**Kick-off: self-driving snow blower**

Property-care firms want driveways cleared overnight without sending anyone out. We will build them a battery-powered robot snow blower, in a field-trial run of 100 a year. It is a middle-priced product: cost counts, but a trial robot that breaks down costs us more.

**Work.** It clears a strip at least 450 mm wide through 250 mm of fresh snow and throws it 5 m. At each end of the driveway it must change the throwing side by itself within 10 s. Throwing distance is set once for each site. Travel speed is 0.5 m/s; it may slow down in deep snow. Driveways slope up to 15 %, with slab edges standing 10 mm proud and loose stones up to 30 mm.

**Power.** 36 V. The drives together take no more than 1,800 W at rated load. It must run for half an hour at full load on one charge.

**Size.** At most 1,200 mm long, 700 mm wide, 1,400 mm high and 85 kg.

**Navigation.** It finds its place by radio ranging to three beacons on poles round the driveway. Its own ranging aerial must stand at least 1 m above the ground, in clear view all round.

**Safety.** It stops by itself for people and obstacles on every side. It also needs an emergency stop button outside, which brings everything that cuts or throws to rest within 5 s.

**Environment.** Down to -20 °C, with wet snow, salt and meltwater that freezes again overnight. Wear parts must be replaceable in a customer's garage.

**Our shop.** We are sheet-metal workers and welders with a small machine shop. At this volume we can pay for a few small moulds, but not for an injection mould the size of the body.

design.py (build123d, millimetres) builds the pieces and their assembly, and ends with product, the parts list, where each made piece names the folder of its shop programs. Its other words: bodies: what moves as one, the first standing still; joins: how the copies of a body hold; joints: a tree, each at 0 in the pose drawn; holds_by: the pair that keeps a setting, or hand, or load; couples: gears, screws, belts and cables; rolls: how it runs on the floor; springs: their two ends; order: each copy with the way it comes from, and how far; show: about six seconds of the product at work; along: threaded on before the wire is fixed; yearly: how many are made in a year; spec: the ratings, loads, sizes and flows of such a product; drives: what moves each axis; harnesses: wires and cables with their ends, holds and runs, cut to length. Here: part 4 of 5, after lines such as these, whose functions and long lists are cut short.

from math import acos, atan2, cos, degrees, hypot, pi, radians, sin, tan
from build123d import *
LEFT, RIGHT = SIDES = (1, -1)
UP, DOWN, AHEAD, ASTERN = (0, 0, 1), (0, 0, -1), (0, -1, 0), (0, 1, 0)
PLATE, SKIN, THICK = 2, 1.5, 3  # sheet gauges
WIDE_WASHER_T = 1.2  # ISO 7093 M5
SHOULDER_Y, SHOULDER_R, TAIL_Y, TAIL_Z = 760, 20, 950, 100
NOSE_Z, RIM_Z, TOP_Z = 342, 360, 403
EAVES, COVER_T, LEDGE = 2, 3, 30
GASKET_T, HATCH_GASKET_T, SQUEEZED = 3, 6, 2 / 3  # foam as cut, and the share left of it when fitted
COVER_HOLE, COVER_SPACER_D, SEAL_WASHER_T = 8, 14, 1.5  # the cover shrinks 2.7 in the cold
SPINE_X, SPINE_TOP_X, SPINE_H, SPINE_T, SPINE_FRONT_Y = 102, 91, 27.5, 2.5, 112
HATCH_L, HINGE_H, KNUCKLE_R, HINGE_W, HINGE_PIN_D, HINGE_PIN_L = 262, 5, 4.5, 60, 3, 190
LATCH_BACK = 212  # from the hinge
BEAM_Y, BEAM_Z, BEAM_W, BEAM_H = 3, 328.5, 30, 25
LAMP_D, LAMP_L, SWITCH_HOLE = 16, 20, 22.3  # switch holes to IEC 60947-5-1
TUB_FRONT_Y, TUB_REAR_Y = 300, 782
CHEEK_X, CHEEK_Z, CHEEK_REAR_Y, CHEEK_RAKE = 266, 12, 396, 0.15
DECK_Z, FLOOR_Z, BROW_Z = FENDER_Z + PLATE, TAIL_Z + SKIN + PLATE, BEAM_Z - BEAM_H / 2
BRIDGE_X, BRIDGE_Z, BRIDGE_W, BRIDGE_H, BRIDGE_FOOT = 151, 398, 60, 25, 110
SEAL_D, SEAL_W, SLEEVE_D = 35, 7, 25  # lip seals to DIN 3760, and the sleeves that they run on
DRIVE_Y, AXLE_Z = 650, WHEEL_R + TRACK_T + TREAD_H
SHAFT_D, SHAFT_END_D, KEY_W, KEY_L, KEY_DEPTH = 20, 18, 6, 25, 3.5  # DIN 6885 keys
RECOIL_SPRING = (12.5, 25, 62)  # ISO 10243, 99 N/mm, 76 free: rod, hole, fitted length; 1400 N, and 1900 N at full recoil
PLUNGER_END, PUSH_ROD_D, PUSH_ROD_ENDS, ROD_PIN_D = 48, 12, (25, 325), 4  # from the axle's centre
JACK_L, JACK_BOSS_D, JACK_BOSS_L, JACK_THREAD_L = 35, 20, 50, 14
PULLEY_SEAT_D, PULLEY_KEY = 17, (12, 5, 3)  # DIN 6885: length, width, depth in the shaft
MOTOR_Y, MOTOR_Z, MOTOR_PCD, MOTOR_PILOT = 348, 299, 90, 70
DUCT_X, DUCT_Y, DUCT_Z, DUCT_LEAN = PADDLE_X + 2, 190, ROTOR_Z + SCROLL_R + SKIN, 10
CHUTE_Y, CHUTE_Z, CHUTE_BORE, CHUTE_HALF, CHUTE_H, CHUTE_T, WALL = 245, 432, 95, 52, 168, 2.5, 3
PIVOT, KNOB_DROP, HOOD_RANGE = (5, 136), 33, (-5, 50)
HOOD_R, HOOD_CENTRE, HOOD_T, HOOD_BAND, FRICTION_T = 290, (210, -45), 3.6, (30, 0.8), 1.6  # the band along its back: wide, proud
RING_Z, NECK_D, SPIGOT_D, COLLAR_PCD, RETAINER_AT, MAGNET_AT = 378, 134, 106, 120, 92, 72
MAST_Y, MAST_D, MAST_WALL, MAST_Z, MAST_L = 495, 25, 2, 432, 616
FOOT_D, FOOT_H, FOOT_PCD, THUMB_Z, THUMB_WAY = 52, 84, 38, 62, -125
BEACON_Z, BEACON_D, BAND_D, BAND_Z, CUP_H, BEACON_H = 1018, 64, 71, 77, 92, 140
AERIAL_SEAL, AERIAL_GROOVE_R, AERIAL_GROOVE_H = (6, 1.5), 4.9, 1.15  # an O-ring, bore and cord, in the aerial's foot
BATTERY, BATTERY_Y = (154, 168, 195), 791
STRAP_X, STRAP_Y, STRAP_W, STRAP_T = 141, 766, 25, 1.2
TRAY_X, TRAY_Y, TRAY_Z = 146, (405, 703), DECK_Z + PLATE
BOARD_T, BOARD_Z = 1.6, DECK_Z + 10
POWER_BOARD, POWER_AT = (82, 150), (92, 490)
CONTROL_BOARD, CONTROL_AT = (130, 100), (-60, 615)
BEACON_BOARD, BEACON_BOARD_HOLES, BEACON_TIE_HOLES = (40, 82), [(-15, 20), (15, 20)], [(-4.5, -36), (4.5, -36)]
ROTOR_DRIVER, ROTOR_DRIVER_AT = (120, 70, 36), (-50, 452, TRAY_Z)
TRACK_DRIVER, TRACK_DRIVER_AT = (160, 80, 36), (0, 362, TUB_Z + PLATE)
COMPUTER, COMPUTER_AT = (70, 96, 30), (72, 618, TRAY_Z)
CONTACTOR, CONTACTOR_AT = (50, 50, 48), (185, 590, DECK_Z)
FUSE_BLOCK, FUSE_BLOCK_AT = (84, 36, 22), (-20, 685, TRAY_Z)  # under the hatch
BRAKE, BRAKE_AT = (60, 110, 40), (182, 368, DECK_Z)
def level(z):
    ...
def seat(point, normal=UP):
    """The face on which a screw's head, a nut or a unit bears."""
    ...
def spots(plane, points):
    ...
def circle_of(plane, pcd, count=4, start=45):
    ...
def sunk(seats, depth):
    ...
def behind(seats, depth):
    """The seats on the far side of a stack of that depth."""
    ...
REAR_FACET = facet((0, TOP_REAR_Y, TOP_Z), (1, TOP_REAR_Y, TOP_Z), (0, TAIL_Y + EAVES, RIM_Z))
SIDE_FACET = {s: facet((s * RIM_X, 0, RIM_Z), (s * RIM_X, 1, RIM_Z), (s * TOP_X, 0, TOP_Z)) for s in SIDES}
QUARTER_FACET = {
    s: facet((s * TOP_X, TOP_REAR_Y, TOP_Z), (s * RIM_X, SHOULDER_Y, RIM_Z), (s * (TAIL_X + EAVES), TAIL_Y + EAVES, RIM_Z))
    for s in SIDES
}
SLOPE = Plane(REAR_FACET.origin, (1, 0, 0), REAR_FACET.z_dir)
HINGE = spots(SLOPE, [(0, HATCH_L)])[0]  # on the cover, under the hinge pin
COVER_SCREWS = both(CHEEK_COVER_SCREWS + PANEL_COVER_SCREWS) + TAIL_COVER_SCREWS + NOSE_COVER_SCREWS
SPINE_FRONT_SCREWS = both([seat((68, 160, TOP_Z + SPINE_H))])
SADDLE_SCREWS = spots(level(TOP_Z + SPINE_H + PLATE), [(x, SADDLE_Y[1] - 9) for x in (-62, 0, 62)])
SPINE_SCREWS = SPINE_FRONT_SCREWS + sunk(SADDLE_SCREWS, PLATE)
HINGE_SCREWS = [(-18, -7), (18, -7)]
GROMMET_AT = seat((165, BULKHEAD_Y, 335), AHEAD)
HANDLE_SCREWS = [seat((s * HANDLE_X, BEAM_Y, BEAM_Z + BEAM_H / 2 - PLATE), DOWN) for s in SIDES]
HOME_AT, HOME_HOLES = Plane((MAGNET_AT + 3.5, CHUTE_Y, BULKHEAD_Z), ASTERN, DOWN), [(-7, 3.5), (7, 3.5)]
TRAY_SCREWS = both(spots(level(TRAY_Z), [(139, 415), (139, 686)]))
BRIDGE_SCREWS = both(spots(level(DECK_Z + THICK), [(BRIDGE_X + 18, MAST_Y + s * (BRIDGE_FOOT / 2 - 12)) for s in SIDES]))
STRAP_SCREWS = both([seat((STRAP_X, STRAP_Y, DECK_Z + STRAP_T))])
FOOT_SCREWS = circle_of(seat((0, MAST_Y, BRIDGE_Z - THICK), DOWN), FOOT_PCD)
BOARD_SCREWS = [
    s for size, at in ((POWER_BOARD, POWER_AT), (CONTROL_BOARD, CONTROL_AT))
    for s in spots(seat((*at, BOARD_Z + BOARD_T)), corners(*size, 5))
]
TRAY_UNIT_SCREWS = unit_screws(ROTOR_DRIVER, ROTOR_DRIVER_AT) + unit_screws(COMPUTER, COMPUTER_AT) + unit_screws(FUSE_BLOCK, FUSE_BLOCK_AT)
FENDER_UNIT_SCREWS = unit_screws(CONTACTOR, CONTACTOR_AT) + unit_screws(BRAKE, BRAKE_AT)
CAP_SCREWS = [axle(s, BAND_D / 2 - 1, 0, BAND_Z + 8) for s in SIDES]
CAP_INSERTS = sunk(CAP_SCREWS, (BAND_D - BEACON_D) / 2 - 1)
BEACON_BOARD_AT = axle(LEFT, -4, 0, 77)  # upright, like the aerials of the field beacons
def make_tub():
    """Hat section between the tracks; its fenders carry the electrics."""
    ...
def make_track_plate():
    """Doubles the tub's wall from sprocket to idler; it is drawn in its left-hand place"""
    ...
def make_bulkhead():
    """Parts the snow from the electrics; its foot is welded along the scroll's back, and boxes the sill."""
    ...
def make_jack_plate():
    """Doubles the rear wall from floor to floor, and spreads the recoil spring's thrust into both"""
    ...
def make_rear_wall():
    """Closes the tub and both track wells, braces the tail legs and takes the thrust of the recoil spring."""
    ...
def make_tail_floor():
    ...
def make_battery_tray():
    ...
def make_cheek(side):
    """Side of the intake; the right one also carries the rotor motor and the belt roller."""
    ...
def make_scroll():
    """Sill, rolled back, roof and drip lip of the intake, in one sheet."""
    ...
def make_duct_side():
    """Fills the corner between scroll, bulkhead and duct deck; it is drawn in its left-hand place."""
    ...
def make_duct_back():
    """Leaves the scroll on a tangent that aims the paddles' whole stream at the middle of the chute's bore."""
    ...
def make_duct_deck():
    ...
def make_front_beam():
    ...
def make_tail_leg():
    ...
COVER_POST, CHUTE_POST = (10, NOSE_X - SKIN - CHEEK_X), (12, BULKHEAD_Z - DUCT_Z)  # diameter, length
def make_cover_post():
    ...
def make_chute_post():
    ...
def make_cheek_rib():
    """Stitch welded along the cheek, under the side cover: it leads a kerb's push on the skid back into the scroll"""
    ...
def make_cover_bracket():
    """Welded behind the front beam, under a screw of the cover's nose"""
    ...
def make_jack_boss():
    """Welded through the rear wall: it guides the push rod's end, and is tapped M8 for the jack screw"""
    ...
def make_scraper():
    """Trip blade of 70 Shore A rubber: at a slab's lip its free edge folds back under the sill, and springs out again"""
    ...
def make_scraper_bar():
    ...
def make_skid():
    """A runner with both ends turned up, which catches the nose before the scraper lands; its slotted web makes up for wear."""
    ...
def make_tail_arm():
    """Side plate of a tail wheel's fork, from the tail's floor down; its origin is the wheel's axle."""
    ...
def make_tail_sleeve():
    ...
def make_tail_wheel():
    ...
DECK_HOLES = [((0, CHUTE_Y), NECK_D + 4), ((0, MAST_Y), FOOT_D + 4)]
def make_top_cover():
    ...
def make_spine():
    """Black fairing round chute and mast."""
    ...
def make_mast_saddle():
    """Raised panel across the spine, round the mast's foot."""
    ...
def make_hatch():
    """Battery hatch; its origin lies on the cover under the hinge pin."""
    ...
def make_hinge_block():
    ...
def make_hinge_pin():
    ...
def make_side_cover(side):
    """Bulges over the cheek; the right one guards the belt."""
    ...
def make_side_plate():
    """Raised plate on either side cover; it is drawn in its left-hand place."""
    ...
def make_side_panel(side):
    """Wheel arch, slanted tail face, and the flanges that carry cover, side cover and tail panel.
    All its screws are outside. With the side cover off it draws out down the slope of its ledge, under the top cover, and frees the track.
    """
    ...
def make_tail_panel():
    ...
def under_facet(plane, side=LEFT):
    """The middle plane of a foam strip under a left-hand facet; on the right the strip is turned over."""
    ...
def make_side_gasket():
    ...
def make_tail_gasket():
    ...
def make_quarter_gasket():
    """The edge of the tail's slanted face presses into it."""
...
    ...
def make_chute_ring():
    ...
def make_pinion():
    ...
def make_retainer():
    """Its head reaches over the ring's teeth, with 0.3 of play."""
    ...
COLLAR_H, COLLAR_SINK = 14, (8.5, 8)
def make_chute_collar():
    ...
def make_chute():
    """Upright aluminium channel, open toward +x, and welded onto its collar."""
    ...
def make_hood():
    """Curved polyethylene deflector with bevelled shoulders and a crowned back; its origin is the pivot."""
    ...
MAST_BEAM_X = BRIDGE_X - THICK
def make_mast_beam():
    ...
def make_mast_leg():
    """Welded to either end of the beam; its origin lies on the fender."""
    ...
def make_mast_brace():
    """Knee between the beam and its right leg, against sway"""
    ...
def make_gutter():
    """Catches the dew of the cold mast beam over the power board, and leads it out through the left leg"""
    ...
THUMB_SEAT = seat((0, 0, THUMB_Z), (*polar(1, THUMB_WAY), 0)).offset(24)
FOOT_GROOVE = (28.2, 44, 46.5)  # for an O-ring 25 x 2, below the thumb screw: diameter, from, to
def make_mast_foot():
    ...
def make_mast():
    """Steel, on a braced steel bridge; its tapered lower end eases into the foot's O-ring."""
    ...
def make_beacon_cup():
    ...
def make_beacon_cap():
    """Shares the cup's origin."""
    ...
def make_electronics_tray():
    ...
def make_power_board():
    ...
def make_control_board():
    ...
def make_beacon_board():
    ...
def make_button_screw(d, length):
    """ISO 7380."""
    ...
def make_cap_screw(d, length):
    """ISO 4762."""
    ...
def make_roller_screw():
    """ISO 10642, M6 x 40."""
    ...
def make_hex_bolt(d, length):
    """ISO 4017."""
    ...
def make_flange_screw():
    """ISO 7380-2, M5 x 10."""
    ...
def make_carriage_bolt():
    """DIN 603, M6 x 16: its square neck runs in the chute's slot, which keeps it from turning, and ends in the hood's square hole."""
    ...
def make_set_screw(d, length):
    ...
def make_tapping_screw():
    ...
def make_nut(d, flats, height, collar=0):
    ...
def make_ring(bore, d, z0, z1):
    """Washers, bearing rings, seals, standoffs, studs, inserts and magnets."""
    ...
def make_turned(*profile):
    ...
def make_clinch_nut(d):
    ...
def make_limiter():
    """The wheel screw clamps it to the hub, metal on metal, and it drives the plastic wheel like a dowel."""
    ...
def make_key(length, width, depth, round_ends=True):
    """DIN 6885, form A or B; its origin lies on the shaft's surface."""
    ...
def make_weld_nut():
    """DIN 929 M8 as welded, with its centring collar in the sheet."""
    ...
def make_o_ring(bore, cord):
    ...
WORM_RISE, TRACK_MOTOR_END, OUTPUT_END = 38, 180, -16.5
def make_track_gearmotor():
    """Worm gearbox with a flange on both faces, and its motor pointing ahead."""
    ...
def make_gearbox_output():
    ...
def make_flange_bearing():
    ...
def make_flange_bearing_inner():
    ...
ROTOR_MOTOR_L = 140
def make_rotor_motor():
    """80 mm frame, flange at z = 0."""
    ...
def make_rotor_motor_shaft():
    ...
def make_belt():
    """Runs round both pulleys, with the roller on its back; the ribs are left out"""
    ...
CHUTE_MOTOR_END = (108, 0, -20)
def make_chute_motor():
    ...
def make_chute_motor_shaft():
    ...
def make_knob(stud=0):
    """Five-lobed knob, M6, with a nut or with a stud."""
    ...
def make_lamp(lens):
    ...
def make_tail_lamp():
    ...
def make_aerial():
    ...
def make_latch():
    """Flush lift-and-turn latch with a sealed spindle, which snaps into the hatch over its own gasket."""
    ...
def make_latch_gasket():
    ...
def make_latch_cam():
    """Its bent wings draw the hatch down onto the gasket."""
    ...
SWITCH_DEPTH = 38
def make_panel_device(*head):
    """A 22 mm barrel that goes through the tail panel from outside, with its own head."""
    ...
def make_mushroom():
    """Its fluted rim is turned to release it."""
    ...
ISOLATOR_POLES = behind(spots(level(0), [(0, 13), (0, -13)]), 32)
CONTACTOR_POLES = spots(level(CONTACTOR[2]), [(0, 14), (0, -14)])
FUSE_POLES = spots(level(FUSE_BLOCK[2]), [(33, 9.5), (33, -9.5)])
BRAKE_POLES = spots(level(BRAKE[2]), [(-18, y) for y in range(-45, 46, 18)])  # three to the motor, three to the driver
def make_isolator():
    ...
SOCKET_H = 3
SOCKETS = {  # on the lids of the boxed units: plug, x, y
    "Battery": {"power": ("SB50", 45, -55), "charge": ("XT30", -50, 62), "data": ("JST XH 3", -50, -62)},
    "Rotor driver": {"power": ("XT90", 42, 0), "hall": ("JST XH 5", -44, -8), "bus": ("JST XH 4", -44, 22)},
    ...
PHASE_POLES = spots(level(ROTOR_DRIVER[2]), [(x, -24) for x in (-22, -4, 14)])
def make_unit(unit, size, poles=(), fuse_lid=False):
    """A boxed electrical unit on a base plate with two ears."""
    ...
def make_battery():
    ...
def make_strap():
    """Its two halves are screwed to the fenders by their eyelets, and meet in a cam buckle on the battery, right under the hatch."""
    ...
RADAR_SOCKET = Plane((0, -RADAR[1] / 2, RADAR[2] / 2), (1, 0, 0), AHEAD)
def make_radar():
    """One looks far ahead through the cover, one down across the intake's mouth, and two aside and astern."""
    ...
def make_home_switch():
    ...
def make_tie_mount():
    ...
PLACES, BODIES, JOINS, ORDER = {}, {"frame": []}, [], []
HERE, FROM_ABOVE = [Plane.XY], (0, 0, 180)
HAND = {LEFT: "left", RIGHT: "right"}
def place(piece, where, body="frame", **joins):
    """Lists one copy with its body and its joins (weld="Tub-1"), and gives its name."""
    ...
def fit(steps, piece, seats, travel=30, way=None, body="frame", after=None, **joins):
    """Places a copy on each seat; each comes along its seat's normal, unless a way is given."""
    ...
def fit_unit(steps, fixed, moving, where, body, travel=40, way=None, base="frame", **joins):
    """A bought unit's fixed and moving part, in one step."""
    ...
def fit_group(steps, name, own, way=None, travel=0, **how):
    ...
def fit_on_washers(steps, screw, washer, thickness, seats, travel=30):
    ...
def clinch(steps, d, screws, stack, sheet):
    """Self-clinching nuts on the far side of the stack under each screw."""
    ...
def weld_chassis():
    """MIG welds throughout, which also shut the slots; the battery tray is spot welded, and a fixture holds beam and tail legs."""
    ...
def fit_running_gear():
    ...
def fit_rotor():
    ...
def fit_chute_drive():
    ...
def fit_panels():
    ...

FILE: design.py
def fit_electrics():
    fit(ORDER, "Grommet", [GROMMET_AT], 15, snap="Bulkhead-1")
    for unit, at in (("Contactor", CONTACTOR_AT), ("Rotor brake", BRAKE_AT)):
        ORDER.append({"put": [place(unit, seat(at))], "path": [[0, 0, 10], [-30, 70, 0], [0, 0, 150]]})
    fit(ORDER, "Screw M4x8", FENDER_UNIT_SCREWS, 70, after=(-30, 40, 100))
    fit_tie_mounts("Tail panel-1")
    steps = []
    fit(steps, "Electronics tray", HERE)
    clinch(steps, 4, TRAY_UNIT_SCREWS, THICK + PLATE, "Electronics tray-1")
    fit(steps, "Board standoff", sunk(BOARD_SCREWS, BOARD_Z + BOARD_T - DECK_Z), press="Electronics tray-1")
    for unit, at in (("Rotor driver", ROTOR_DRIVER_AT), ("Computer", COMPUTER_AT), ("Fuse block", FUSE_BLOCK_AT),
                     ("Control board", (*CONTROL_AT, BOARD_Z))):
        fit(steps, unit, [seat(at)])
    bench = []  # the heavy leads are soldered into the loose board, on a preheater
    fit(bench, "Power board", [seat((*POWER_AT, BOARD_Z))])
    fit_group(steps, "power board", bench, UP, 30)
    fit(steps, "Screw M4x8", TRAY_UNIT_SCREWS)
    fit(steps, "Screw M3x8", BOARD_SCREWS)
    fit_group(ORDER, "electronics", steps, UP, 150)
    fit(ORDER, "Screw M5x8", TRAY_SCREWS)
    fit_tie_mounts("Electronics tray-1")
    fit(ORDER, "Battery", [seat((0, BATTERY_Y, FLOOR_Z + SKIN))], 280, rests="Battery tray-1")
    fit(ORDER, "Battery strap", [seat((0, STRAP_Y, DECK_Z))], 130)
    fit_on_washers(ORDER, "Screw M5x10", "Wide washer M5", WIDE_WASHER_T, STRAP_SCREWS)
    steps = []
    fit(steps, "Mast beam", [seat((0, MAST_Y, BRIDGE_Z - BRIDGE_H / 2))])
    for s in SIDES:
        fit(steps, "Mast leg", [Plane((s * BRIDGE_X, MAST_Y, DECK_Z), (s, 0, 0), UP)], way=(s, 0, 0), weld="Mast beam-1")
    fit(steps, "Mast brace", [seat((-MAST_BEAM_X, MAST_Y, BRIDGE_Z - BRIDGE_H))], 60, AHEAD, weld=["Mast beam-1", "Mast leg-2"])
    fit(steps, "Gutter", [seat((0, MAST_Y, 0))], way=DOWN, weld="Mast leg-1")
    fit(steps, "Mast foot", [seat((0, MAST_Y, BRIDGE_Z))])
    fit(steps, "Screw M5x12", FOOT_SCREWS, 50)
    fit(steps, "Cable bush", [seat((0, MAST_Y, BRIDGE_Z - BRIDGE_H), DOWN)], press="Mast beam-1")
    fit(steps, "Mast seal", [seat((0, MAST_Y, BRIDGE_Z + sum(FOOT_GROOVE[1:]) / 2))])
    fit_group(ORDER, "mast bridge", steps, UP, 150)
    fit(ORDER, "Bridge screw", BRIDGE_SCREWS)


def fit_tie_mounts(*carriers):
    for name, (on, at, normal, along) in TIES.items():
        if on in carriers:
            TIE_MOUNTS[name], = fit(ORDER, "Tie mount", [Plane(at, Vector(along).cross(Vector(normal)), normal)], 40, glue=on)


def fit_covers():
    fit(ORDER, "Nose gasket", [level(BEAM_Z + BEAM_H / 2)], glue="Front beam-1")
    steps = []
    fit(steps, "Top cover", HERE)
    for gasket, plane, sides in (("Side", SIDE_FACET[LEFT], SIDES), ("Quarter", QUARTER_FACET[LEFT], SIDES), ("Tail", REAR_FACET, [LEFT])):
        fit(steps, f"{gasket} gasket", [under_facet(plane, s) for s in sides], way=DOWN, glue="Top cover-1")
    fit(steps, "Cover spacer", behind(COVER_SCREWS, COVER_T), glue="Top cover-1")
    for wiper, (at, _) in zip(("Chute wiper", "Mast wiper"), DECK_HOLES):
        fit(steps, wiper, [seat((*at, TOP_Z))], glue="Top cover-1")
    fit(steps, "Hatch gasket", [HINGE], glue="Top cover-1")
    fit(steps, "Spine post", sunk(SPINE_SCREWS, SPINE_H))
    fit(steps, "Screw M4x10", behind(SPINE_SCREWS, SPINE_H + COVER_T))
    fit(steps, "Spine", HERE, 40)
    fit(steps, "Mast saddle", HERE, 40, glue="Spine-1")
    fit(steps, "Screw M4x10", SPINE_FRONT_SCREWS + SADDLE_SCREWS)
    fit_hatch(steps)
    fit_group(ORDER, "top cover", steps, UP, 160)
    fit_on_washers(ORDER, "Screw M5x12", "Sealing washer", SEAL_WASHER_T, COVER_SCREWS)
    fit(ORDER, "Handle", [seat((0, BEAM_Y, BEAM_Z + BEAM_H / 2))])
    fit(ORDER, "Handle screw", HANDLE_SCREWS, 50)


def fit_chute():
    base, steps = seat((0, CHUTE_Y, CHUTE_Z)), []
    fit(steps, "Chute collar", [base], body="chute")
    fit(steps, "Chute", [base], body="chute", weld="Chute collar-1")
    fit_group(ORDER, "chute", steps, UP, 30)
    fit(ORDER, "Collar screw", circle_of(base.offset(COLLAR_H - COLLAR_SINK[1]), COLLAR_PCD, 4, 0), body="chute")
    wall = lambda drop: [seat(Vector(HOOD_PIVOT) + (0, s * CHUTE_HALF, -drop), (0, s, 0)) for s in SIDES]
    pivots, clamps, hood = wall(0), wall(KNOB_DROP), FRICTION_T + HOOD_T
    fit(ORDER, "Friction washer", pivots, body="hood")
    fit(ORDER, "Clamp washer", clamps, body="hood")
    fit(ORDER, "Hood", [seat(HOOD_PIVOT)], 110, body="hood")
    fit(ORDER, "Screw M6x16", sunk(pivots, -hood), body="hood")
    fit(ORDER, "Lock nut M6", behind(pivots, CHUTE_T), 15, body="hood")
    fit(ORDER, "Carriage bolt", behind(clamps, CHUTE_T), body="hood")
    fit(ORDER, "Hood knob", sunk(clamps, -hood), body="hood")


def fit_mast():
    steps, cap, beacon = [], [], seat((0, MAST_Y, BEACON_Z))
    fit(steps, "Mast", [seat((0, MAST_Y, MAST_Z))])
    fit(steps, "Beacon cup", [beacon], 40, glue="Mast-1")
    fit(steps, "Insert M3", [Plane(beacon.location * s.location) for s in CAP_INSERTS], press="Beacon cup-1")  # heat-set
    board = Plane(beacon.location * BEACON_BOARD_AT.location)
    fit(steps, "Beacon board", [board], 80, UP)
    fit(steps, "Tapping screw", spots(board.offset(BOARD_T), BEACON_BOARD_HOLES), 40)
    fit(cap, "Beacon cap", [beacon])
    fit(cap, "Aerial seal", [beacon.offset(BEACON_H + AERIAL_GROOVE_H / 2)])
    fit(cap, "Aerial", [beacon.offset(BEACON_H)])
    fit(cap, "Aerial nut", behind([beacon.offset(BEACON_H)], WALL), 70)
    fit_group(steps, "beacon cap", cap, UP, 50)
    fit(steps, "Screw M3x6", [Plane(beacon.location * s.location) for s in CAP_SCREWS])
    fit_group(ORDER, "mast", steps, UP, 70)
    fit(ORDER, "Thumb screw", [seat((0, MAST_Y, BRIDGE_Z + THUMB_Z), THUMB_SEAT.z_dir).offset(MAST_D / 2 + THUMB_L)])


def fit_hatch(steps):
    """On the loose cover: the hatch hooks its cam under the opening's edge, and the hinge block slides in from behind."""
    hatch, hinge = [], []
    fit(hatch, "Hatch", [HINGE], body="hatch")
    fit(hatch, "Latch gasket", [LATCH_AT], body="hatch")
    fit_unit(hatch, "Latch", "Latch cam", LATCH_AT, "latch", 50, base="hatch", press="Hatch-1")  # it snaps in on barbs
    fit_group(steps, "hatch", hatch, path=[list(SLOPE.y_dir * 14), list(SLOPE.z_dir * 60)])
    fit(hinge, "Hinge block", [HINGE])
    fit(hinge, "Insert M4", behind(spots(HINGE, HINGE_SCREWS), 0), press="Hinge block-1")  # heat-set
    fit_group(steps, "hinge block", hinge, path=[list(SLOPE.y_dir * 20), list(SLOPE.z_dir * 40)])
    fit(steps, "Screw M4x10", behind(spots(HINGE, HINGE_SCREWS), COVER_T))
    fit(steps, "Hinge pin", [seat(HINGE.offset(HINGE_H).origin, (1, 0, 0))], 210, glue="Hinge block-1")


HOOD_PIVOT = (PIVOT[0], CHUTE_Y, CHUTE_Z + PIVOT[1])
LATCH_AT = spots(HINGE.offset(SPINE_H), [(0, -LATCH_BACK)])[0]
THUMB_L = 14
TIE_MOUNTS = {}
TIES = {  # self-adhesive cable tie mounts: on what, where, its normal, the way the cables run
    "minus": ("Electronics tray-1", (134, 600, TRAY_Z), UP, ASTERN),
    "tray middle": ("Electronics tray-1", (-20, 515, TRAY_Z), UP, (1, 0, 0)),
    "tray front": ("Electronics tray-1", (38, 430, TRAY_Z), UP, ASTERN),
    "plus": ("Tub-1", (150, 738, DECK_Z), UP, ASTERN),
    "switched": ("Tub-1", (172, 750, DECK_Z), UP, ASTERN),
    "fused": ("Electronics tray-1", (98, 679, TRAY_Z), UP, (1, 0, 0)),
    "logic": ("Electronics tray-1", (17, 582, TRAY_Z), UP, ASTERN),
    "coil": ("Tub-1", (205, 495, DECK_Z), UP, ASTERN),
    "phases": ("Bulkhead-1", (-30, TUB_FRONT_Y, 305), ASTERN, (1, 0, 0)),
    "fender": ("Tub-1", (-150, 738, DECK_Z), UP, ASTERN),
    "track supply": ("Bulkhead-1", (60, TUB_FRONT_Y, 215), ASTERN, UP),
    "track bus": ("Bulkhead-1", (-20, TUB_FRONT_Y, 215), ASTERN, UP),
    "bulkhead": ("Bulkhead-1", (85, TUB_FRONT_Y, 328), ASTERN, (1, 0, 0)),
    "roof": ("Scroll-1", (165, 140, DUCT_Z), UP, ASTERN),
    "roof middle": ("Scroll-1", (0, 132, DUCT_Z), UP, (1, 0, 0)),
    "roof right": ("Scroll-1", (-140, 132, DUCT_Z), UP, (1, 0, 0)),
    "tail right": ("Tail panel-1", (-40, TAIL_Y - SKIN, 240), AHEAD, (1, 0, 0)),
    "tail left": ("Tail panel-1", (50, TAIL_Y - SKIN, 240), AHEAD, (1, 0, 0)),
}

weld_chassis()
fit_running_gear()
fit_rotor()
fit_chute_drive()
fit_panels()
fit_electrics()
fit_covers()
fit_chute()
fit_mast()


# ---------------------------------------------------------------- wiring
#
# Rails   pack, 36 V 50 A: battery, isolator, 60 A fuse, contactor, power board (battery lead and two links)
#         logic, 36 V 1.6 A: 3 A fuse ahead of the contactor, to the power board, which also precharges the drivers from it (logic supply)
#         12 V 5 A: converter on the power board, with a resettable fuse for each of two feeds (tray loom): 1.5 A for controller,
#         computer, radars and lamps, and up to 2.4 A for the stop circuit's coils and the chute; 5 V and 3.3 V, 1 A each: control board
# Motors  rotor, 38 A: rotor driver, through the brake's relay (rotor supply, brake link, rotor phases); Hall sensors (rotor sensors)
#         tracks, 6 A each: track driver, on leads that bear the 60 A fuse (track supply, track phases); Hall sensors (track sensors)
#         chute, 12 V 1 A, limited to 1.94 A, with its encoder and home switch: bridge and inputs on the control board (front loom)
# Stop    one closed contact of the button feeds the chute's bridge and the coils of contactor and brake (tail loom, coil loom); the
#         other carries the drivers' enable line. Without coil current the brake shorts the motor and stops the rotor in about 2 s
# Data    CAN joins control board, computer, drivers, battery and the radars, which stop the robot for whatever is in its way;
#         the beacon board has a serial line, with a plug pair that comes out of the foot with the mast (mast lead, mast cable)
# Damp    the three boards have a conformal coat, and every plug is filled with contact grease


def end(on, by, at, out, row=(1, 0, 0), **more):
    return {"on": on, "by": by, "at": list(at), "out": list(out), "row": list(row), **more}


def board_end(board, ref, **more):
    return {"board": f"{board} board-1", "ref": ref, **more}


def soldered_end(ref):
    """A pair of heavy leads, soldered into the power board while it is loose."""
    return board_end("Power", ref, out=list(UP), after="Power board-1")


def socket_end(unit, name, size):
    plug, x, y = SOCKETS[unit][name]
    return end(f"{unit}-1", plug, PLACES[unit][0].position + (x, y, size[2] + SOCKET_H), UP, keyed="by label and by the lead's length")


def lug_end(unit, pole, out):
    face = Plane(PLACES[unit][0] * pole.location)
    return end(f"{unit}-1", "ring M6", face.origin, out, face.z_dir)


def back_end(piece, number, depth, by="lead", **more):
    """The wires at the back of a lamp or of a device in the tail panel."""
    face = Plane(PLACES[piece][number - 1]).offset(-depth)
    return end(f"{piece}-{number}", by, face.origin, -face.z_dir, UP, **more)


def radar_end(number):
    mouth = Plane(PLACES["Radar"][number - 1] * RADAR_SOCKET.location)
    return end(f"Radar-{number}", "JST PH 4", mouth.origin, mouth.z_dir, mouth.x_dir, keyed="by the lead's length")


def tail_lamp_end(number):
    mouth = Plane(PLACES["Tail lamp"][number - 1]).offset(-LAMP_L)
    return end(f"Tail lamp-{number}", "JST PH 2", mouth.origin, -mouth.z_dir, mouth.x_dir)


def lamp_plug(side, way, **more):
    """One half of a front lamp's inline plug, which lies on the intake's brow."""
    return end("Scroll-1", "JST SM 2", (side * 218, 77, 301), Vector(side, -1, 0.38) * way, (side, 1, -0.38), **more)


def mast_plug(out, **more):
    """One half of the mast's inline plug, which lies in the tube's lower mouth."""
    return end("Mast-1", "JST SM 4", (0, MAST_Y + 4, MAST_Z), out, **more)


def ties(bundle, *names):
    """Cable ties round a bundle of that diameter."""
    return {name: {"tie": TIE_MOUNTS[name], "at": list(Vector(TIES[name][1]) + Vector(TIES[name][2]) * (5.3 + bundle / 2)),
                   "along": list(TIES[name][3])} for name in names}


def breakout(at, along):
    return {"at": list(at), "along": list(along)}


def cores(a, b, first, gauge, amps, *wires):
    """Wires "net colour" from pin first onward at end a, to pin 1 onward at end b."""
    return [[wire.split()[0], f"{a}.{first + k}", f"{b}.{1 + k}", f"{gauge} {wire.split()[1]}", amps] for k, wire in enumerate(wires)]


def harness(name, ends, runs, wires, holds=None, after="Battery strap-1", cover=None, **more):
    runs = [{"via": [list(step) if isinstance(step, tuple) else step for step in run], **({"cover": cover} if cover else {})} for run in runs]
    return {"name": name, "after": after, "ends": ends, "holds": holds or {}, "runs": runs, "wires": wires, **more}


def link(name, a, b, way, wires, **more):
    return harness(name, {"a": a, "b": b}, [["a", *way, "b"]], wires, **more)


MAIN_WIRE, MAIN_AMPS = "AWG8 silicone", 50
PHASES, PHASE_WIRE = ("U yellow", "V green", "W blue"), ("AWG10 silicone", 38)
PANEL_ON_BENCH = "Isolator-1"
SERIAL = [{"kind": "4x0.14 screened cable", "d": 4.4, "from": "a", "to": "b", "cores": [
    [net, str(pin), str(pin), colour, 0.2]
    for pin, (net, colour) in enumerate((("+5V", "brown"), ("GND", "white"), ("MAST_TX", "green"), ("MAST_RX", "yellow")), 1)]}]
HALLS = cores("a", "b", 1, "AWG26", 0.02, "HALL_5V red", "HALL_GND black", "HALL_U yellow", "HALL_V green", "HALL_W blue")
CAN = ("GND black", "CANH yellow", "CANL green")
LAMP_WIRES = ("AWG24", 0.05, "+12V red", "LAMPS grey")
RADAR_WIRES = ("AWG24", 0.13, *CAN, "+12V red")
MOTOR_BACK_X, TRACK_MOTOR_Y, TRACK_MOTOR_Z = ROTOR_MOTOR_L - CHEEK_X, DRIVE_Y - TRACK_MOTOR_END, AXLE_Z + WORM_RISE

HARNESSES = [
    harness("Battery lead",
            {"pack": socket_end("Battery", "power", BATTERY), "isolator": lug_end("Isolator", ISOLATOR_POLES[0], (1, 0, 0)),
             "contactor": lug_end("Contactor", CONTACTOR_POLES[1], (-1, 0, 0)), "board": soldered_end("J1")},
            [["pack", 215, (75, 725, 364), (122, 700, 322), (146, 706, 278), "plus", 220, (140, 790, 280), (118, 840, 312), (106, 895, 332), "isolator"],
             ["pack", 240, (70, 715, 366), (125, 670, 305), "minus", 155, (118, 545, 295), (108, 510, 305), "board"],
             ["contactor", 145, (135, 562, 315), (120, 510, 315), "board"]],
            [["PACK", "pack.2", "isolator.1", f"{MAIN_WIRE} red", MAIN_AMPS], ["GND", "pack.1", "board.1", f"{MAIN_WIRE} black", MAIN_AMPS],
             ["VBUS", "contactor.1", "board.2", f"{MAIN_WIRE} red", MAIN_AMPS]], ties(6.2, "plus", "minus")),
    link("Isolator link", lug_end("Isolator", ISOLATOR_POLES[1], (1, 0, 0)), lug_end("Fuse block", FUSE_POLES[0], (1, 0, 0)),
         [210, (118, 890, 298), (152, 815, 292), "switched", 195, (155, 700, 272), (95, 694, 281)], cores("a", "b", 1, MAIN_WIRE, MAIN_AMPS, "SWITCHED red"),
         holds=ties(6.2, "switched")),
    link("Fuse link", lug_end("Fuse block", FUSE_POLES[1], (1, 0, 0)), lug_end("Contactor", CONTACTOR_POLES[0], ASTERN),
         [78, "fused", 140, (150, 674, 274), (180, 648, 298)], cores("a", "b", 1, MAIN_WIRE, MAIN_AMPS, "FUSED red"), holds=ties(6.2, "fused")),
    link("Logic supply", socket_end("Fuse block", "logic", FUSE_BLOCK), board_end("Power", "J4"),
         [135, (5, 668, 305), (17, 625, 275), "logic", 125, (35, 555, 290), (70, 548, 305)], cores("a", "b", 1, "AWG22", 0.8, "VAUX red", "VAUX red"),
         holds=ties(2.6, "logic")),
    link("Charge lead", back_end("Charge socket", 1, SWITCH_DEPTH, "solder", pitch=6, after=PANEL_ON_BENCH), socket_end("Battery", "charge", BATTERY),
         [115, (-76, 890, 305), (-60, 870, 338)], cores("a", "b", 1, "AWG16 silicone", 8, "GND black", "CHARGE red")),
    link("Rotor supply", soldered_end("J2"), socket_end("Rotor driver", "power", ROTOR_DRIVER),
         [175, (64, 467, 325), (28, 460, 355)], cores("a", "b", 1, "8 mm2 silicone", 38, "GND black", "VBUS red")),
    link("Track supply", soldered_end("J3"), socket_end("Track driver", "power", TRACK_DRIVER),
         [200, (98, 415, 297), (80, 355, 278), "track supply", 120, (35, 330, 160)], cores("a", "b", 1, "8 mm2 silicone", 12, "GND black", "VBUS red"),
         holds=ties(11, "track supply")),
    harness("Rotor phases",
            {"motor": end("Rotor motor-1", "lead", (MOTOR_BACK_X, MOTOR_Y - 18, MOTOR_Z), (1, 0, 0), ASTERN, pitch=6),
             **{phase[0]: lug_end("Rotor brake", pole, (-1, 0, 0)) for phase, pole in zip(PHASES, BRAKE_POLES)}},
            [["motor", 105, "phases", 145, (40, 335, 312), "split"], ["split", 59, "U"], ["split", 55, "V"], ["split", 59, "W"]],
            [wire for k, phase in enumerate(PHASES, 1) for wire in cores("motor", phase[0], k, *PHASE_WIRE, phase)],
            {**ties(11, "phases"), "split": breakout((100, 341, 304), (1, 0, 0))}),
    harness("Brake link",
            {**{f"brake {phase[0]}": lug_end("Rotor brake", pole, (-1, 0, 0)) for phase, pole in zip(PHASES, BRAKE_POLES[3:])},
             **{phase[0]: lug_end("Rotor driver", pole, AHEAD) for phase, pole in zip(PHASES, PHASE_POLES)}},
            [["brake U", 59, "join"], ["brake V", 58, "join"], ["brake W", 63, "join"], ["join", 100, "split"],
             ["split", 100, "U"], ["split", 82, "V"], ["split", 64, "W"]],
            [wire for phase in PHASES for wire in cores(f"brake {phase[0]}", phase[0], 1, *PHASE_WIRE, phase)],
            {"join": breakout((100, 390, 314), (1, 0, 0)), "split": breakout((5, 376, 304), (1, 0, 0))}),
    harness("Coil loom",
            {"board": board_end("Power", "J6"), "contactor": socket_end("Contactor", "coil", CONTACTOR), "brake": socket_end("Rotor brake", "coil", BRAKE)},
            [["board", 110, (85, 565, 320), "split"], ["split", 50, "contactor"],
             ["split", 175, (190, 560, 330), (205, 535, 280), "coil", 140, (205, 450, 290), (202, 425, 325), "brake"]],
            cores("board", "contactor", 1, "AWG22", 0.25, "STOP orange", "COIL brown") + cores("board", "brake", 3, "AWG22", 0.17, "STOP orange", "ARM violet"),
            {**ties(2.6, "coil"), "split": breakout((135, 578, 338), (1, 0, 0))}, cover="twisted"),
    link("Rotor sensors", end("Rotor motor-1", "lead", (MOTOR_BACK_X, MOTOR_Y + 14, MOTOR_Z + 21), (1, 0, 0), UP),
         socket_end("Rotor driver", "hall", ROTOR_DRIVER), [120, (-103, 378, 323), (-94, 425, 326)], HALLS, cover="sleeve"),
    *[link(f"Track phases {HAND[s]}", end(f"Track gearmotor-{k}", "lead", (s * 86, TRACK_MOTOR_Y, TRACK_MOTOR_Z), AHEAD),
           socket_end("Track driver", HAND[s], TRACK_DRIVER), [135, (s * 72, 395, 155)], cores("a", "b", 1, "AWG16 silicone", 7, *PHASES),
           after="Idler axle-1") for k, s in enumerate(SIDES, 1)],
    *[link(f"Track sensors {HAND[s]}", end(f"Track gearmotor-{k}", "lead", (s * 60, TRACK_MOTOR_Y, TRACK_MOTOR_Z), AHEAD),
           socket_end("Track driver", f"{HAND[s]} hall", TRACK_DRIVER), [125, (s * 46, 405, 150)], HALLS, after="Idler axle-1", cover="sleeve")
      for k, s in enumerate(SIDES, 1)],
    harness("Tray loom",
            {"board": board_end("Control", "J1"), "power": board_end("Power", "J5"), "rotor": socket_end("Rotor driver", "bus", ROTOR_DRIVER),
             "computer": socket_end("Computer", "bus", COMPUTER)},
            [["board", 38, "split"], ["split", 140, (20, 552, 340), (55, 535, 310), "power"], ["split", 160, (-45, 540, 342), (-88, 485, 330), "rotor"],
             ["split", 130, (15, 596, 345), (50, 616, 320), "computer"]],
            cores("board", "power", 1, "AWG22", 2, "+12V red", "GND black")
            + [["ACT12V", "board.15", "power.7", "AWG22 red", 2.4], ["GND", "board.16", "power.8", "AWG22 black", 2]]
            + [[net, f"board.{pin}", f"power.{pin}", f"AWG22 {colour}", 0.5]
               for pin, (net, colour) in enumerate((("VSENSE", "white"), ("STOP", "orange"), ("COIL", "brown"), ("ARM", "violet")), 3)]
            + cores("board", "rotor", 7, "AWG24", 0.05, *CAN, "ENABLE blue") + cores("board", "computer", 11, "AWG24", 0.5, *CAN, "+12V red"),
            {"split": breakout((-20, 575, 320), UP)}, cover="twisted"),
    harness("Front loom",
            {"board": board_end("Control", "J2"), "tracks": socket_end("Track driver", "bus", TRACK_DRIVER),
             "chute": end("Chute motor-1", "lead", PLACES["Chute motor"][0].position + CHUTE_MOTOR_END, (1, 0, 0), UP),
             "home": end("Home switch-1", "JST PH 2", HOME_AT.from_local_coords((-11.5, -3.5, 3)), AHEAD),
             **{HAND[s]: lamp_plug(s, -1) for s in SIDES},
             "far radar": radar_end(1), "near radar": radar_end(2)},
            [["board", 150, (-92, 558, 318), (-65, 520, 285), "tray middle", 130, (28, 500, 268), "tray front", 42, "first"],
             ["first", 135, (0, 330, 258), "track bus", 120, (-20, 335, 145), "tracks"],
             ["first", 150, (38, 335, 282), (45, 310, 315), "bulkhead", 50, "second"],
             ["second", 105, (160, 345, 340), (135, 347, 353), "chute"],
             ["second", 235, (162, 322, 334), (165, 280, 335), "roof", 80, "left"],
             ["roof", 245, (150, 100, 305), (70, 62, 345), (15, 50, 352), "near radar"],
             ["roof middle", 100, (-28, 128, 298), (-12, 118, 325), "far radar"],
             ["roof", 195, (150, 180, 305), (85, 195, 360), "home"],
             ["roof", 205, (130, 100, 300), (60, 128, 290), "roof middle", 142, "roof right", 95, "right"]],
            cores("board", "chute", 1, "AWG24", 1, "CHUTE_A red", "CHUTE_B white", "+3V3 blue", "GND black", "ENC_A yellow", "ENC_B green")
            + cores("board", "home", 7, "AWG24", 0.01, "HOME white", "GND black") + cores("board", "left", 9, *LAMP_WIRES)
            + cores("board", "right", 11, *LAMP_WIRES) + cores("board", "tracks", 13, "AWG24", 0.05, *CAN, "ENABLE blue")
            + cores("board", "near radar", 17, *RADAR_WIRES) + cores("board", "far radar", 21, *RADAR_WIRES),
            {**ties(8.5, "tray middle", "tray front"), **ties(7.8, "bulkhead"), **ties(6.5, "roof"), **ties(4.2, "roof middle"),
             **ties(3.4, "track bus", "roof right"),
             "first": breakout((38, 390, 272), AHEAD), "second": breakout((130, 322, 330), (0.8, 0.6, 0))}, cover="twisted"),
    *[link(f"Front lamp lead {HAND[s]}", back_end("Front lamp", k, LAMP_L), lamp_plug(s, 1, mates=f"Front loom.{HAND[s]}", fitted_in_place=True),
           [90], cores("a", "b", 1, *LAMP_WIRES)) for k, s in enumerate(SIDES, 1)],
    harness("Tail loom",
            {"board": board_end("Control", "J3"), "pack": socket_end("Battery", "data", BATTERY),
             "stop": back_end("Stop switch", 1, SWITCH_DEPTH, "ferrule", pitch=5),
             "start": back_end("Start button", 1, SWITCH_DEPTH, "solder", pitch=6, after=PANEL_ON_BENCH),
             "left": tail_lamp_end(1), "right": tail_lamp_end(2), "left radar": radar_end(3), "right radar": radar_end(4)},
            [["board", 50, "first", 110, (-138, 700, 295), "fender", 65, "second"],
             ["first", 90, (-65, 722, 328), "pack"],
             ["second", 120, (-108, 825, 262), (-118, 812, 250), "right"],
             ["second", 150, (-118, 825, 245), (-165, 815, 230), "right radar"],
             ["second", 150, (-108, 865, 325), (-88, 888, 335), "start"],
             ["second", 195, (-100, 890, 252), "tail right", 145, (12, 922, 255), (6, 890, 288), "stop"],
             ["tail right", 92, "tail left", 110, (100, 915, 242), "third", 115, (105, 820, 262), "left"],
             ["third", 150, (120, 825, 232), (165, 815, 228), "left radar"]],
            cores("board", "stop", 1, "AWG22", 2.4, "ACT12V red", "STOP orange", "PERMIT white", "ENABLE blue")
            + cores("board", "start", 5, "AWG24", 0.01, "START white", "GND black")
            + cores("board", "left", 7, *LAMP_WIRES) + cores("board", "right", 9, *LAMP_WIRES) + cores("board", "pack", 11, "AWG24", 0.05, *CAN)
            + cores("board", "left radar", 14, *RADAR_WIRES) + cores("board", "right radar", 18, *RADAR_WIRES),
            {**ties(7.4, "fender"), **ties(5.6, "tail right"), **ties(4.2, "tail left"), "third": breakout((104, 870, 244), AHEAD),
             "first": breakout((-98, 680, 322), ASTERN), "second": breakout((-128, 795, 272), (0.4, 0.9, 0))}, cover="twisted"),
    link("Mast lead", mast_plug(DOWN, mates="Mast cable.b"), board_end("Control", "J4"),
         [420, (0, MAST_Y, 360), (-20, 520, 315), (-70, 545, 345), (-75, 610, 360), (-35, 650, 345)], [], after="Bridge screw-4", cables=SERIAL),
    link("Mast cable", board_end("Beacon", "J1", out=list(DOWN)), mast_plug(UP, mates="Mast lead.a"), [17, "board", 620], [], after="Beacon board-1", cables=SERIAL,
         holds={"board": {"tie": "Beacon board-1", **breakout((-0.2, MAST_Y, BEACON_Z + BEACON_BOARD_AT.origin.Z + BEACON_TIE_HOLES[0][1]), UP)}}),
    link("Aerial pigtail", end("Aerial-1", "lead", (0, MAST_Y, BEACON_Z + BEACON_H - 10), DOWN), board_end("Beacon", "J2", exit=list(DOWN)),
         [140, (14, MAST_Y - 6, 1125), (20, MAST_Y - 8, 1085), (12, MAST_Y + 8, 1064)], [], after="Beacon board-1",
         cables=[{"kind": "coax", "d": 1.13, "from": "a", "to": "b"}]),
]


def copies(piece, shape):
    return [where * shape for where in PLACES[piece]]


if __name__ == "__main__":
    assembly = Compound(children=[
        *copies("Tub", make_tub()),  # Tub
        *copies("Bulkhead", make_bulkhead()),  # Bulkhead
        *copies("Rear wall", make_rear_wall()),  # Rear wall
        *copies("Tail floor", make_tail_floor()),  # Tail floor
        *copies("Battery tray", make_battery_tray()),  # Battery tray
        *copies("Cheek left", make_cheek(LEFT)),  # Cheek left
        *copies("Cheek right", make_cheek(RIGHT)),  # Cheek right
        *copies("Scroll", make_scroll()),  # Scroll
        *copies("Duct side", make_duct_side()),  # Duct side
        *copies("Duct back", make_duct_back()),  # Duct back
        *copies("Duct deck", make_duct_deck()),  # Duct deck
        *copies("Front beam", make_front_beam()),  # Front beam
        *copies("Tail leg", make_tail_leg()),  # Tail leg
        *copies("Cover post", make_cover_post()),  # Cover post
        *copies("Cheek rib", make_cheek_rib()),  # Cheek rib
        *copies("Chute post", make_chute_post()),  # Chute post
        *copies("Cover bracket", make_cover_bracket()),  # Cover bracket

        *copies("Track plate", make_track_plate()),  # Track plate
        *copies("Jack plate", make_jack_plate()),  # Jack plate
        *copies("Jack boss", make_jack_boss()),  # Jack boss
        *copies("Scraper", make_scraper()),  # Scraper
        *copies("Scraper bar", make_scraper_bar()),  # Scraper bar
        *copies("Skid", make_skid()),  # Skid
        *copies("Tail arm", make_tail_arm()),  # Tail arm
        *copies("Tail sleeve", make_tail_sleeve()),  # Tail sleeve
        *copies("Top cover", make_top_cover()),  # Top cover
        *copies("Spine", make_spine()),  # Spine
        *copies("Hatch", make_hatch()),  # Hatch
        *copies("Hinge block", make_hinge_block()),  # Hinge block
        *copies("Lamp recess left", make_lamp_recess(LEFT)),  # Lamp recess left
        *copies("Lamp recess right", make_lamp_recess(RIGHT)),  # Lamp recess right
        *copies("Lamp pod", make_lamp_pod()),  # Lamp pod
        *copies("Radar window", make_radar_window()),  # Radar window
        *copies("Hinge pin", make_hinge_pin()),  # Hinge pin
        *copies("Side cover left", make_side_cover(LEFT)),  # Side cover left
        *copies("Side cover right", make_side_cover(RIGHT)),  # Side cover right
        *copies("Side plate", make_side_plate()),  # Side plate
        *copies("Side panel left", make_side_panel(LEFT)),  # Side panel left
        *copies("Side panel right", make_side_panel(RIGHT)),  # Side panel right
        *copies("Tail panel", make_tail_panel()),  # Tail panel
        *copies("Side gasket", make_side_gasket()),  # Side gasket
        *copies("Tail gasket", make_tail_gasket()),  # Tail gasket
        *copies("Quarter gasket", make_quarter_gasket()),  # Quarter gasket
        *copies("Nose gasket", make_nose_gasket()),  # Nose gasket
        *copies("Hatch gasket", make_hatch_gasket()),  # Hatch gasket
        *copies("Fender lip", make_fender_lip()),  # Fender lip
        *copies("Wall lip", make_wall_lip()),  # Wall lip
        *copies("Chute wiper", make_chute_wiper()),  # Chute wiper
        *copies("Mast wiper", make_mast_wiper()),  # Mast wiper
        *copies("Handle", make_handle()),  # Handle
        *copies("Track", make_track()),  # Track
        *copies("Track wheel", make_track_wheel()),  # Track wheel
        *copies("Drive hub", make_drive_hub()),  # Drive hub
        *copies("Idler hub", make_idler_hub()),  # Idler hub
        *copies("Bearing housing", make_bearing_housing()),  # Bearing housing
        *copies("Drive shaft", make_drive_shaft()),  # Drive shaft
        *copies("Drive spacer", make_drive_spacer()),  # Drive spacer
        *copies("Idler axle", make_idler_axle()),  # Idler axle
        *copies("Plunger", make_plunger()),  # Plunger
        *copies("Push rod", make_push_rod()),  # Push rod
        *copies("Slot cover", make_slot_cover()),  # Slot cover
        *copies("Idler spacer", make_idler_spacer()),  # Idler spacer
        *copies("Axle cap", make_axle_cap()),  # Axle cap
        *copies("End washer", make_end_washer()),  # End washer
        *copies("Drum", make_drum()),  # Drum
        *copies("Rotor hub", make_rotor_hub()),  # Rotor hub
        *copies("Rotor plug", make_rotor_plug()),  # Rotor plug
        *copies("Flight left", make_flight(LEFT)),  # Flight left
        *copies("Flight right", make_flight(RIGHT)),  # Flight right
        *copies("Flight edge left", make_flight_edge(LEFT)),  # Flight edge left
        *copies("Flight edge right", make_flight_edge(RIGHT)),  # Flight edge right
        *copies("Flight stay", make_flight_stay()),  # Flight stay
        *copies("Paddle", make_paddle()),  # Paddle
        *copies("Clamp bar", make_clamp_bar()),  # Clamp bar
        *copies("Paddle edge", make_paddle_edge()),  # Paddle edge
        *copies("Rotor shaft", make_rotor_shaft()),  # Rotor shaft
        *copies("Rotor pulley", make_rotor_pulley()),  # Rotor pulley
        *copies("Motor pulley", make_motor_pulley()),  # Motor pulley
        *copies("Belt roller", make_belt_roller()),  # Belt roller
        *copies("Roller pin", make_roller_pin()),  # Roller pin
        *copies("Roller nut", make_roller_nut()),  # Roller nut
        *copies("Roller spacer", make_roller_spacer()),  # Roller spacer
        *copies("Mast saddle", make_mast_saddle()),  # Mast saddle
        *copies("Chute", make_chute()),  # Chute
        *copies("Chute collar", make_chute_collar()),  # Chute collar
        *copies("Hood", make_hood()),  # Hood
        *copies("Throat", make_throat()),  # Throat
        *copies("Beacon cup", make_beacon_cup()),  # Beacon cup
        *copies("Beacon cap", make_beacon_cap()),  # Beacon cap
        *copies("Chute plate", make_chute_plate()),  # Chute plate
        *copies("Slide ring", make_slide_ring()),  # Slide ring
        *copies("Chute ring", make_chute_ring()),  # Chute ring
        *copies("Pinion", make_pinion()),  # Pinion
        *copies("Retainer", make_retainer()),  # Retainer
        *copies("Mast beam", make_mast_beam()),  # Mast beam
        *copies("Mast leg", make_mast_leg()),  # Mast leg
        *copies("Mast brace", make_mast_brace()),  # Mast brace
        *copies("Gutter", make_gutter()),  # Gutter
        *copies("Mast foot", make_mast_foot()),  # Mast foot
        *copies("Mast", make_mast()),  # Mast
        *copies("Electronics tray", make_electronics_tray()),  # Electronics tray
        *copies("Power board", make_power_board()),  # Power board
        *copies("Control board", make_control_board()),  # Control board
        *copies("Beacon board", make_beacon_board()),  # Beacon board
        *copies("Track gearmotor", make_track_gearmotor()),  # Track gearmotor
        *copies("Gearbox output", make_gearbox_output()),  # Gearbox output
        *copies("Rotor motor", make_rotor_motor()),  # Rotor motor
        *copies("Rotor motor shaft", make_rotor_motor_shaft()),  # Rotor motor shaft
        *copies("Chute motor", make_chute_motor()),  # Chute motor
        *copies("Chute motor shaft", make_chute_motor_shaft()),  # Chute motor shaft
        *copies("Flange bearing", make_flange_bearing()),  # Flange bearing
        *copies("Flange bearing inner", make_flange_bearing_inner()),  # Flange bearing inner
        *copies("Bearing 6004 inner", make_ring(20, 27, 0, 12)),  # Bearing 6004 inner
        *copies("Bearing 6004 outer", make_ring(27.5, 42, 0, 12)),  # Bearing 6004 outer
        *copies("Bearing 6001 inner", make_ring(12, 17.1, 0, 8)),  # Bearing 6001 inner
        *copies("Bearing 6001 outer", make_ring(17.6, 28, 0, 8)),  # Bearing 6001 outer
        *copies("Shaft seal", make_ring(SLEEVE_D, SEAL_D, 0, SEAL_W)),  # Shaft seal
        *copies("Idler seal", make_ring(SLEEVE_D, SEAL_D, 0, SEAL_W)),  # Idler seal
        *copies("Track cord", make_track_cord()),  # Track cord
        *copies("Recoil spring", make_ring(*RECOIL_SPRING[:2], 0, RECOIL_SPRING[2])),  # Recoil spring
        *copies("Rod pin", make_ring(2.4, ROD_PIN_D, -11, 11)),  # Rod pin
        *copies("Belt", make_belt()),  # Belt
        *copies("Key", make_key(KEY_L, KEY_W, KEY_DEPTH)),  # Key
        *copies("Pulley key", make_key(*PULLEY_KEY, round_ends=False)),  # Pulley key
        *copies("Tail wheel", make_tail_wheel()),  # Tail wheel
        *copies("Battery", make_battery()),  # Battery
        *copies("Battery strap", make_strap()),  # Battery strap
        *copies("Rotor driver", make_unit("Rotor driver", ROTOR_DRIVER, PHASE_POLES)),  # Rotor driver
        *copies("Track driver", make_unit("Track driver", TRACK_DRIVER)),  # Track driver
        *copies("Computer", make_unit("Computer", COMPUTER)),  # Computer
        *copies("Contactor", make_unit("Contactor", CONTACTOR, CONTACTOR_POLES)),  # Contactor
        *copies("Rotor brake", make_unit("Rotor brake", BRAKE, BRAKE_POLES)),  # Rotor brake
        *copies("Fuse block", make_unit("Fuse block", FUSE_BLOCK, FUSE_POLES, fuse_lid=True)),  # Fuse block
        *copies("Isolator", make_isolator()),  # Isolator
        *copies("Stop switch", make_panel_device((15, 0), (15, 18), (8.1, 18), (8.1, 1), (0, 1))),  # Stop switch
        *copies("Stop button", make_mushroom()),  # Stop button
        *copies("Start button", make_panel_device((13, 0), (12, 3), (9, 3), (9, 5, 1), (0, 5))),  # Start button
        *copies("Charge socket", make_panel_device((16, 0), (16, 4), (14, 4), (14, 9), (16, 9), (16, 24, 3), (0, 24))),  # Charge socket
        *copies("Panel nut", make_nut(22, 26, 4)),  # Panel nut
        *copies("Front lamp", make_lamp(24)),  # Front lamp
        *copies("Tail lamp", make_tail_lamp()),  # Tail lamp
        *copies("Home switch", make_home_switch()),  # Home switch
        *copies("Radar", make_radar()),  # Radar
        *copies("Aerial", make_aerial()),  # Aerial
        *copies("Latch", make_latch()),  # Latch
        *copies("Latch cam", make_latch_cam()),  # Latch cam
        *copies("Latch gasket", make_latch_gasket()),  # Latch gasket
        *copies("Hood knob", make_knob()),  # Hood knob
        *copies("Thumb screw", make_knob(THUMB_L)),  # Thumb screw
        *copies("Blanking plug", make_turned((0, -5), (11.5, -5), (12.5, -2), (12.5, 0), (15, 0), (14, 2), (0, 2.5))),  # Blanking plug
        *copies("Grommet", make_turned((6, -4), (11, -4), (12, -SKIN), (10, -SKIN), (10, 0), (13, 0), (12, 2.5), (6, 2.5))),  # Grommet
        *copies("Cable bush", make_turned((8, -BRIDGE_H), (11.1, -BRIDGE_H), (11.1, 0), (13, 0), (13, 2), (8, 2, 1.5))),  # Cable bush
        *copies("Tie mount", make_tie_mount()),  # Tie mount
        *copies("Spine post", make_nut(4, 8, SPINE_H - SPINE_T)),  # Spine post
        *copies("Mast seal", make_o_ring(MAST_D, 2)),  # Mast seal
        *copies("Aerial seal", make_o_ring(*AERIAL_SEAL)),  # Aerial seal
        *copies("Magnet", make_ring(0, 6, 0, 3)),  # Magnet
        *copies("Screw M3x6", make_button_screw(3, 6)),  # Screw M3x6
        *copies("Screw M3x8", make_button_screw(3, 8)),  # Screw M3x8
        *copies("Screw M4x8", make_button_screw(4, 8)),  # Screw M4x8
        *copies("Screw M4x10", make_button_screw(4, 10)),  # Screw M4x10
        *copies("Screw M4x20", make_button_screw(4, 20)),  # Screw M4x20
        *copies("Screw M4x25", make_button_screw(4, 25)),  # Screw M4x25
        *copies("Screw M5x8", make_button_screw(5, 8)),  # Screw M5x8
        *copies("Screw M5x10", make_button_screw(5, 10)),  # Screw M5x10
        *copies("Screw M5x12", make_button_screw(5, 12)),  # Screw M5x12
        *copies("Screw M5x20", make_button_screw(5, 20)),  # Screw M5x20
        *copies("Screw M5x25", make_button_screw(5, 25)),  # Screw M5x25
        *copies("Screw M5x30", make_button_screw(5, 30)),  # Screw M5x30
        *copies("Screw M6x12", make_button_screw(6, 12)),  # Screw M6x12
        *copies("Screw M6x16", make_button_screw(6, 16)),  # Screw M6x16
        *copies("Screw M6x25", make_button_screw(6, 25)),  # Screw M6x25
        *copies("Screw M6x45", make_button_screw(6, 45)),  # Screw M6x45
        *copies("Screw M8x12", make_button_screw(8, 12)),  # Screw M8x12
        *copies("Screw M8x16", make_button_screw(8, 16)),  # Screw M8x16
        *copies("Carriage bolt", make_carriage_bolt()),  # Carriage bolt
        *copies("Edge screw", make_flange_screw()),  # Edge screw
        *copies("Wheel screw", make_button_screw(6, 20)),  # Wheel screw
        *copies("Compression limiter", make_limiter()),  # Compression limiter
        *copies("Handle screw", make_cap_screw(8, 16)),  # Handle screw
        *copies("Collar screw", make_cap_screw(4, 16)),  # Collar screw
        *copies("Bridge screw", make_cap_screw(5, 10)),  # Bridge screw
        *copies("Jack screw", make_hex_bolt(8, JACK_L)),  # Jack screw
        *copies("Cross bolt", make_hex_bolt(5, 70)),  # Cross bolt
        *copies("Roller screw", make_roller_screw()),  # Roller screw
        *copies("Set screw M4", make_set_screw(4, 8)),  # Set screw M4
        *copies("Set screw M5", make_set_screw(5, 5)),  # Set screw M5
        *copies("Tapping screw", make_tapping_screw()),  # Tapping screw
        *copies("Lock nut M5", make_nut(5, 8, 4.7, 1.5)),  # Lock nut M5
        *copies("Lock nut M6", make_nut(6, 10, 5.2, 1.8)),  # Lock nut M6
        *copies("Aerial nut", make_nut(6, 10, 5.2)),  # Aerial nut
        *copies("Clinch nut M3", make_clinch_nut(3)),  # Clinch nut M3
        *copies("Clinch nut M4", make_clinch_nut(4)),  # Clinch nut M4
        *copies("Clinch nut M5", make_clinch_nut(5)),  # Clinch nut M5
        *copies("Clinch nut M6", make_clinch_nut(6)),  # Clinch nut M6
        *copies("Weld nut M8", make_weld_nut()),  # Weld nut M8
        *copies("Cover spacer", make_ring(8.4, COVER_SPACER_D, 0, GASKET_T * SQUEEZED)),  # Cover spacer
        *copies("Sealing washer", make_ring(5.2, 14, 0, SEAL_WASHER_T)),  # Sealing washer
        *copies("Insert M3", make_ring(3, 4, -3, 0)),  # Insert M3
        *copies("Washer M3", make_ring(3.2, 7, 0, 0.5)),  # Washer M3
        *copies("Board standoff", make_ring(3, 4.2, 0, BOARD_Z - DECK_Z)),  # Board standoff
        *copies("Panel stud", make_ring(0, 5, 0, 12)),  # Panel stud
        *copies("Insert M4", make_ring(4, 5, -8, 0)),  # Insert M4
        *copies("Short insert M4", make_ring(4, 5, -4, 0)),  # Short insert M4
        *copies("Washer M5", make_ring(5.3, 10, 0, 1)),  # Washer M5
        *copies("Wide washer M5", make_ring(5.3, 15, 0, WIDE_WASHER_T)),  # Wide washer M5
        *copies("Washer M6", make_ring(6.4, 12, 0, 1.6)),  # Washer M6
        *copies("Washer M12", make_ring(13, 24, 0, SPRING_WASHER_T)),  # Washer M12
        *copies("Friction washer", make_ring(6.4, 12, 0, FRICTION_T)),  # Friction washer
        *copies("Clamp washer", make_ring(9.9, 19, 0, FRICTION_T)),  # Clamp washer
    ])


def made(folder, material, finish, **more):
    return {"folder": folder, "material": material, "finish": finish, **more}


def bought(name, finish=None, grams=None, **more):
    return {key: value for key, value in {"bought": name, "finish": finish, "grams": grams, **more}.items() if value}


def female(seats, d, depth):
    pitch = {4: 0.7, 5: 0.8, 6: 1, 8: 1.25, 22: 1}[d]
    return [{"male": False, "d": d, "pitch": pitch, "from": list(s.origin), "to": list(s.offset(-depth).origin)} for s in seats]


def male(d, pitch, start, end):
    return [{"male": True, "d": d, "pitch": pitch, "from": [0, 0, start], "to": [0, 0, end]}]


def hinge(name, moves, at, axis=(1, 0, 0), on="frame", **more):
    return {"name": name, "type": "hinge", "on": on, "moves": moves, "at": list(at), "axis": list(axis), **more}


STEEL, STRONG_STEEL, STAINLESS = "mild steel S235", "structural steel S355", "stainless steel 303"
ALU, ALU_SHEET, ACETAL = "aluminium 6061-T6", "aluminium 5052-H32", "acetal (POM)"
BLACK, PLASTIC, ANODISED = "black paint", "#26282c plastic", "black anodised"
TRACK_DRIVE = "brushless worm gear motor 36 V 250 W, 60:1, 50 rpm, Hall sensors, hollow shaft 18"
ROTOR_DRIVE = "brushless motor 36 V 1200 W, 4500 rpm, 80 frame, Hall sensors"
CHUTE_DRIVE = "worm gear motor 12 V 12 W, 16 rpm, 1.7 N m, with encoder"
FLANGE_UNIT = "sealed self-aligning flange ball bearing SBPFL204"
STOP_UNIT = "emergency stop switch 22 mm, latching mushroom 60, 2 NC, 24 V 3 A"
LATCH_UNIT = "flush quarter-turn cam latch with detent, IP65"

product = {
    "name": "Autonomous snow blower robot",
    "yearly": 100,  # a field-trial batch
    "pieces": {
        "Tub": made("tub", STRONG_STEEL, BLACK),
        "Bulkhead": made("bulkhead", STEEL, BLACK),
        "Rear wall": made("rear_wall", STEEL, BLACK),
        "Tail floor": made("tail_floor", STEEL, BLACK),
        "Battery tray": made("battery_tray", STEEL, BLACK),
        "Cheek left": made("cheek_left", STEEL, BLACK),
        "Cheek right": made("cheek_right", STEEL, BLACK),
        "Cheek rib": made("cheek_rib", STEEL, BLACK),
        "Scroll": made("scroll", STEEL, BLACK),
        "Duct side": made("duct_side", STEEL, BLACK),
        "Duct back": made("duct_back", STEEL, BLACK),
        "Duct deck": made("duct_deck", STEEL, BLACK),
        "Front beam": made("front_beam", STEEL, BLACK),
        "Tail leg": made("tail_leg", STEEL, BLACK),
        "Cover post": made("cover_post", STEEL, BLACK, threads=female([level(COVER_POST[1])], 5, 12)),
        "Chute post": made("chute_post", STEEL, BLACK, threads=female([level(CHUTE_POST[1])], 5, 12)),
        "Cover bracket": made("cover_bracket", STEEL, BLACK),
        "Track plate": made("track_plate", STRONG_STEEL, BLACK),
        "Jack plate": made("jack_plate", STEEL, BLACK),
        "Jack boss": made("jack_boss", STEEL, BLACK, threads=female([level(0)], 8, JACK_THREAD_L)),
        "Scraper": made("scraper", "rubber NR", "black rubber"),
        "Scraper bar": made("scraper_bar", STEEL, BLACK),
        "Skid": made("skid", "steel C45", BLACK),
        "Tail arm": made("tail_arm", STEEL, "dark grey paint"),
        "Tail sleeve": made("tail_sleeve", STAINLESS, "stainless steel"),
        "Top cover": made("top_cover", "ASA", "#e6d52a plastic"),
        "Spine": made("spine", "ASA", PLASTIC),
        "Hatch": made("hatch", "ASA", PLASTIC),
        "Hinge block": made("hinge_block", "ASA", PLASTIC),
        "Lamp recess left": made("lamp_recess_left", "ASA", PLASTIC),
        "Lamp recess right": made("lamp_recess_right", "ASA", PLASTIC),
        "Lamp pod": made("lamp_pod", "ASA", PLASTIC),
        "Radar window": made("radar_window", "ASA", PLASTIC),
        "Hinge pin": made("hinge_pin", "stainless steel 304", "stainless steel"),
        "Side cover left": made("side_cover_left", ALU_SHEET, BLACK),
        "Side cover right": made("side_cover_right", ALU_SHEET, BLACK),
        "Side plate": made("side_plate", ALU_SHEET, BLACK),
        "Side panel left": made("side_panel_left", ALU_SHEET, BLACK),
        "Side panel right": made("side_panel_right", ALU_SHEET, BLACK),
        "Tail panel": made("tail_panel", ALU_SHEET, BLACK),
        "Side gasket": made("side_gasket", "foam", "black rubber"),
        "Tail gasket": made("tail_gasket", "foam", "black rubber"),
        "Quarter gasket": made("quarter_gasket", "foam", "black rubber"),
        "Nose gasket": made("nose_gasket", "foam", "black rubber"),
        "Hatch gasket": made("hatch_gasket", "foam", "black rubber"),
        "Fender lip": made("fender_lip", "rubber EPDM", "black rubber"),
        "Wall lip": made("wall_lip", "rubber EPDM", "black rubber"),
        "Chute wiper": made("chute_wiper", "rubber EPDM", "black rubber"),
        "Mast wiper": made("mast_wiper", "rubber EPDM", "black rubber"),
        "Handle": made("handle", "aluminium 6061-T4", BLACK, threads=female(HANDLE_THREADS, 8, 17)),
        "Track": made("track", "rubber NR", "black rubber"),
        "Track wheel": made("track_wheel", ACETAL, PLASTIC),
        "Drive hub": made("drive_hub", ALU, ANODISED, threads=female(HUB_SCREWS, 6, HUB_FLANGE_T)),
        "Idler hub": made("idler_hub", ALU, ANODISED, threads=female(HUB_SCREWS, 6, HUB_FLANGE_T)),
        "Bearing housing": made("bearing_housing", ALU, ANODISED),
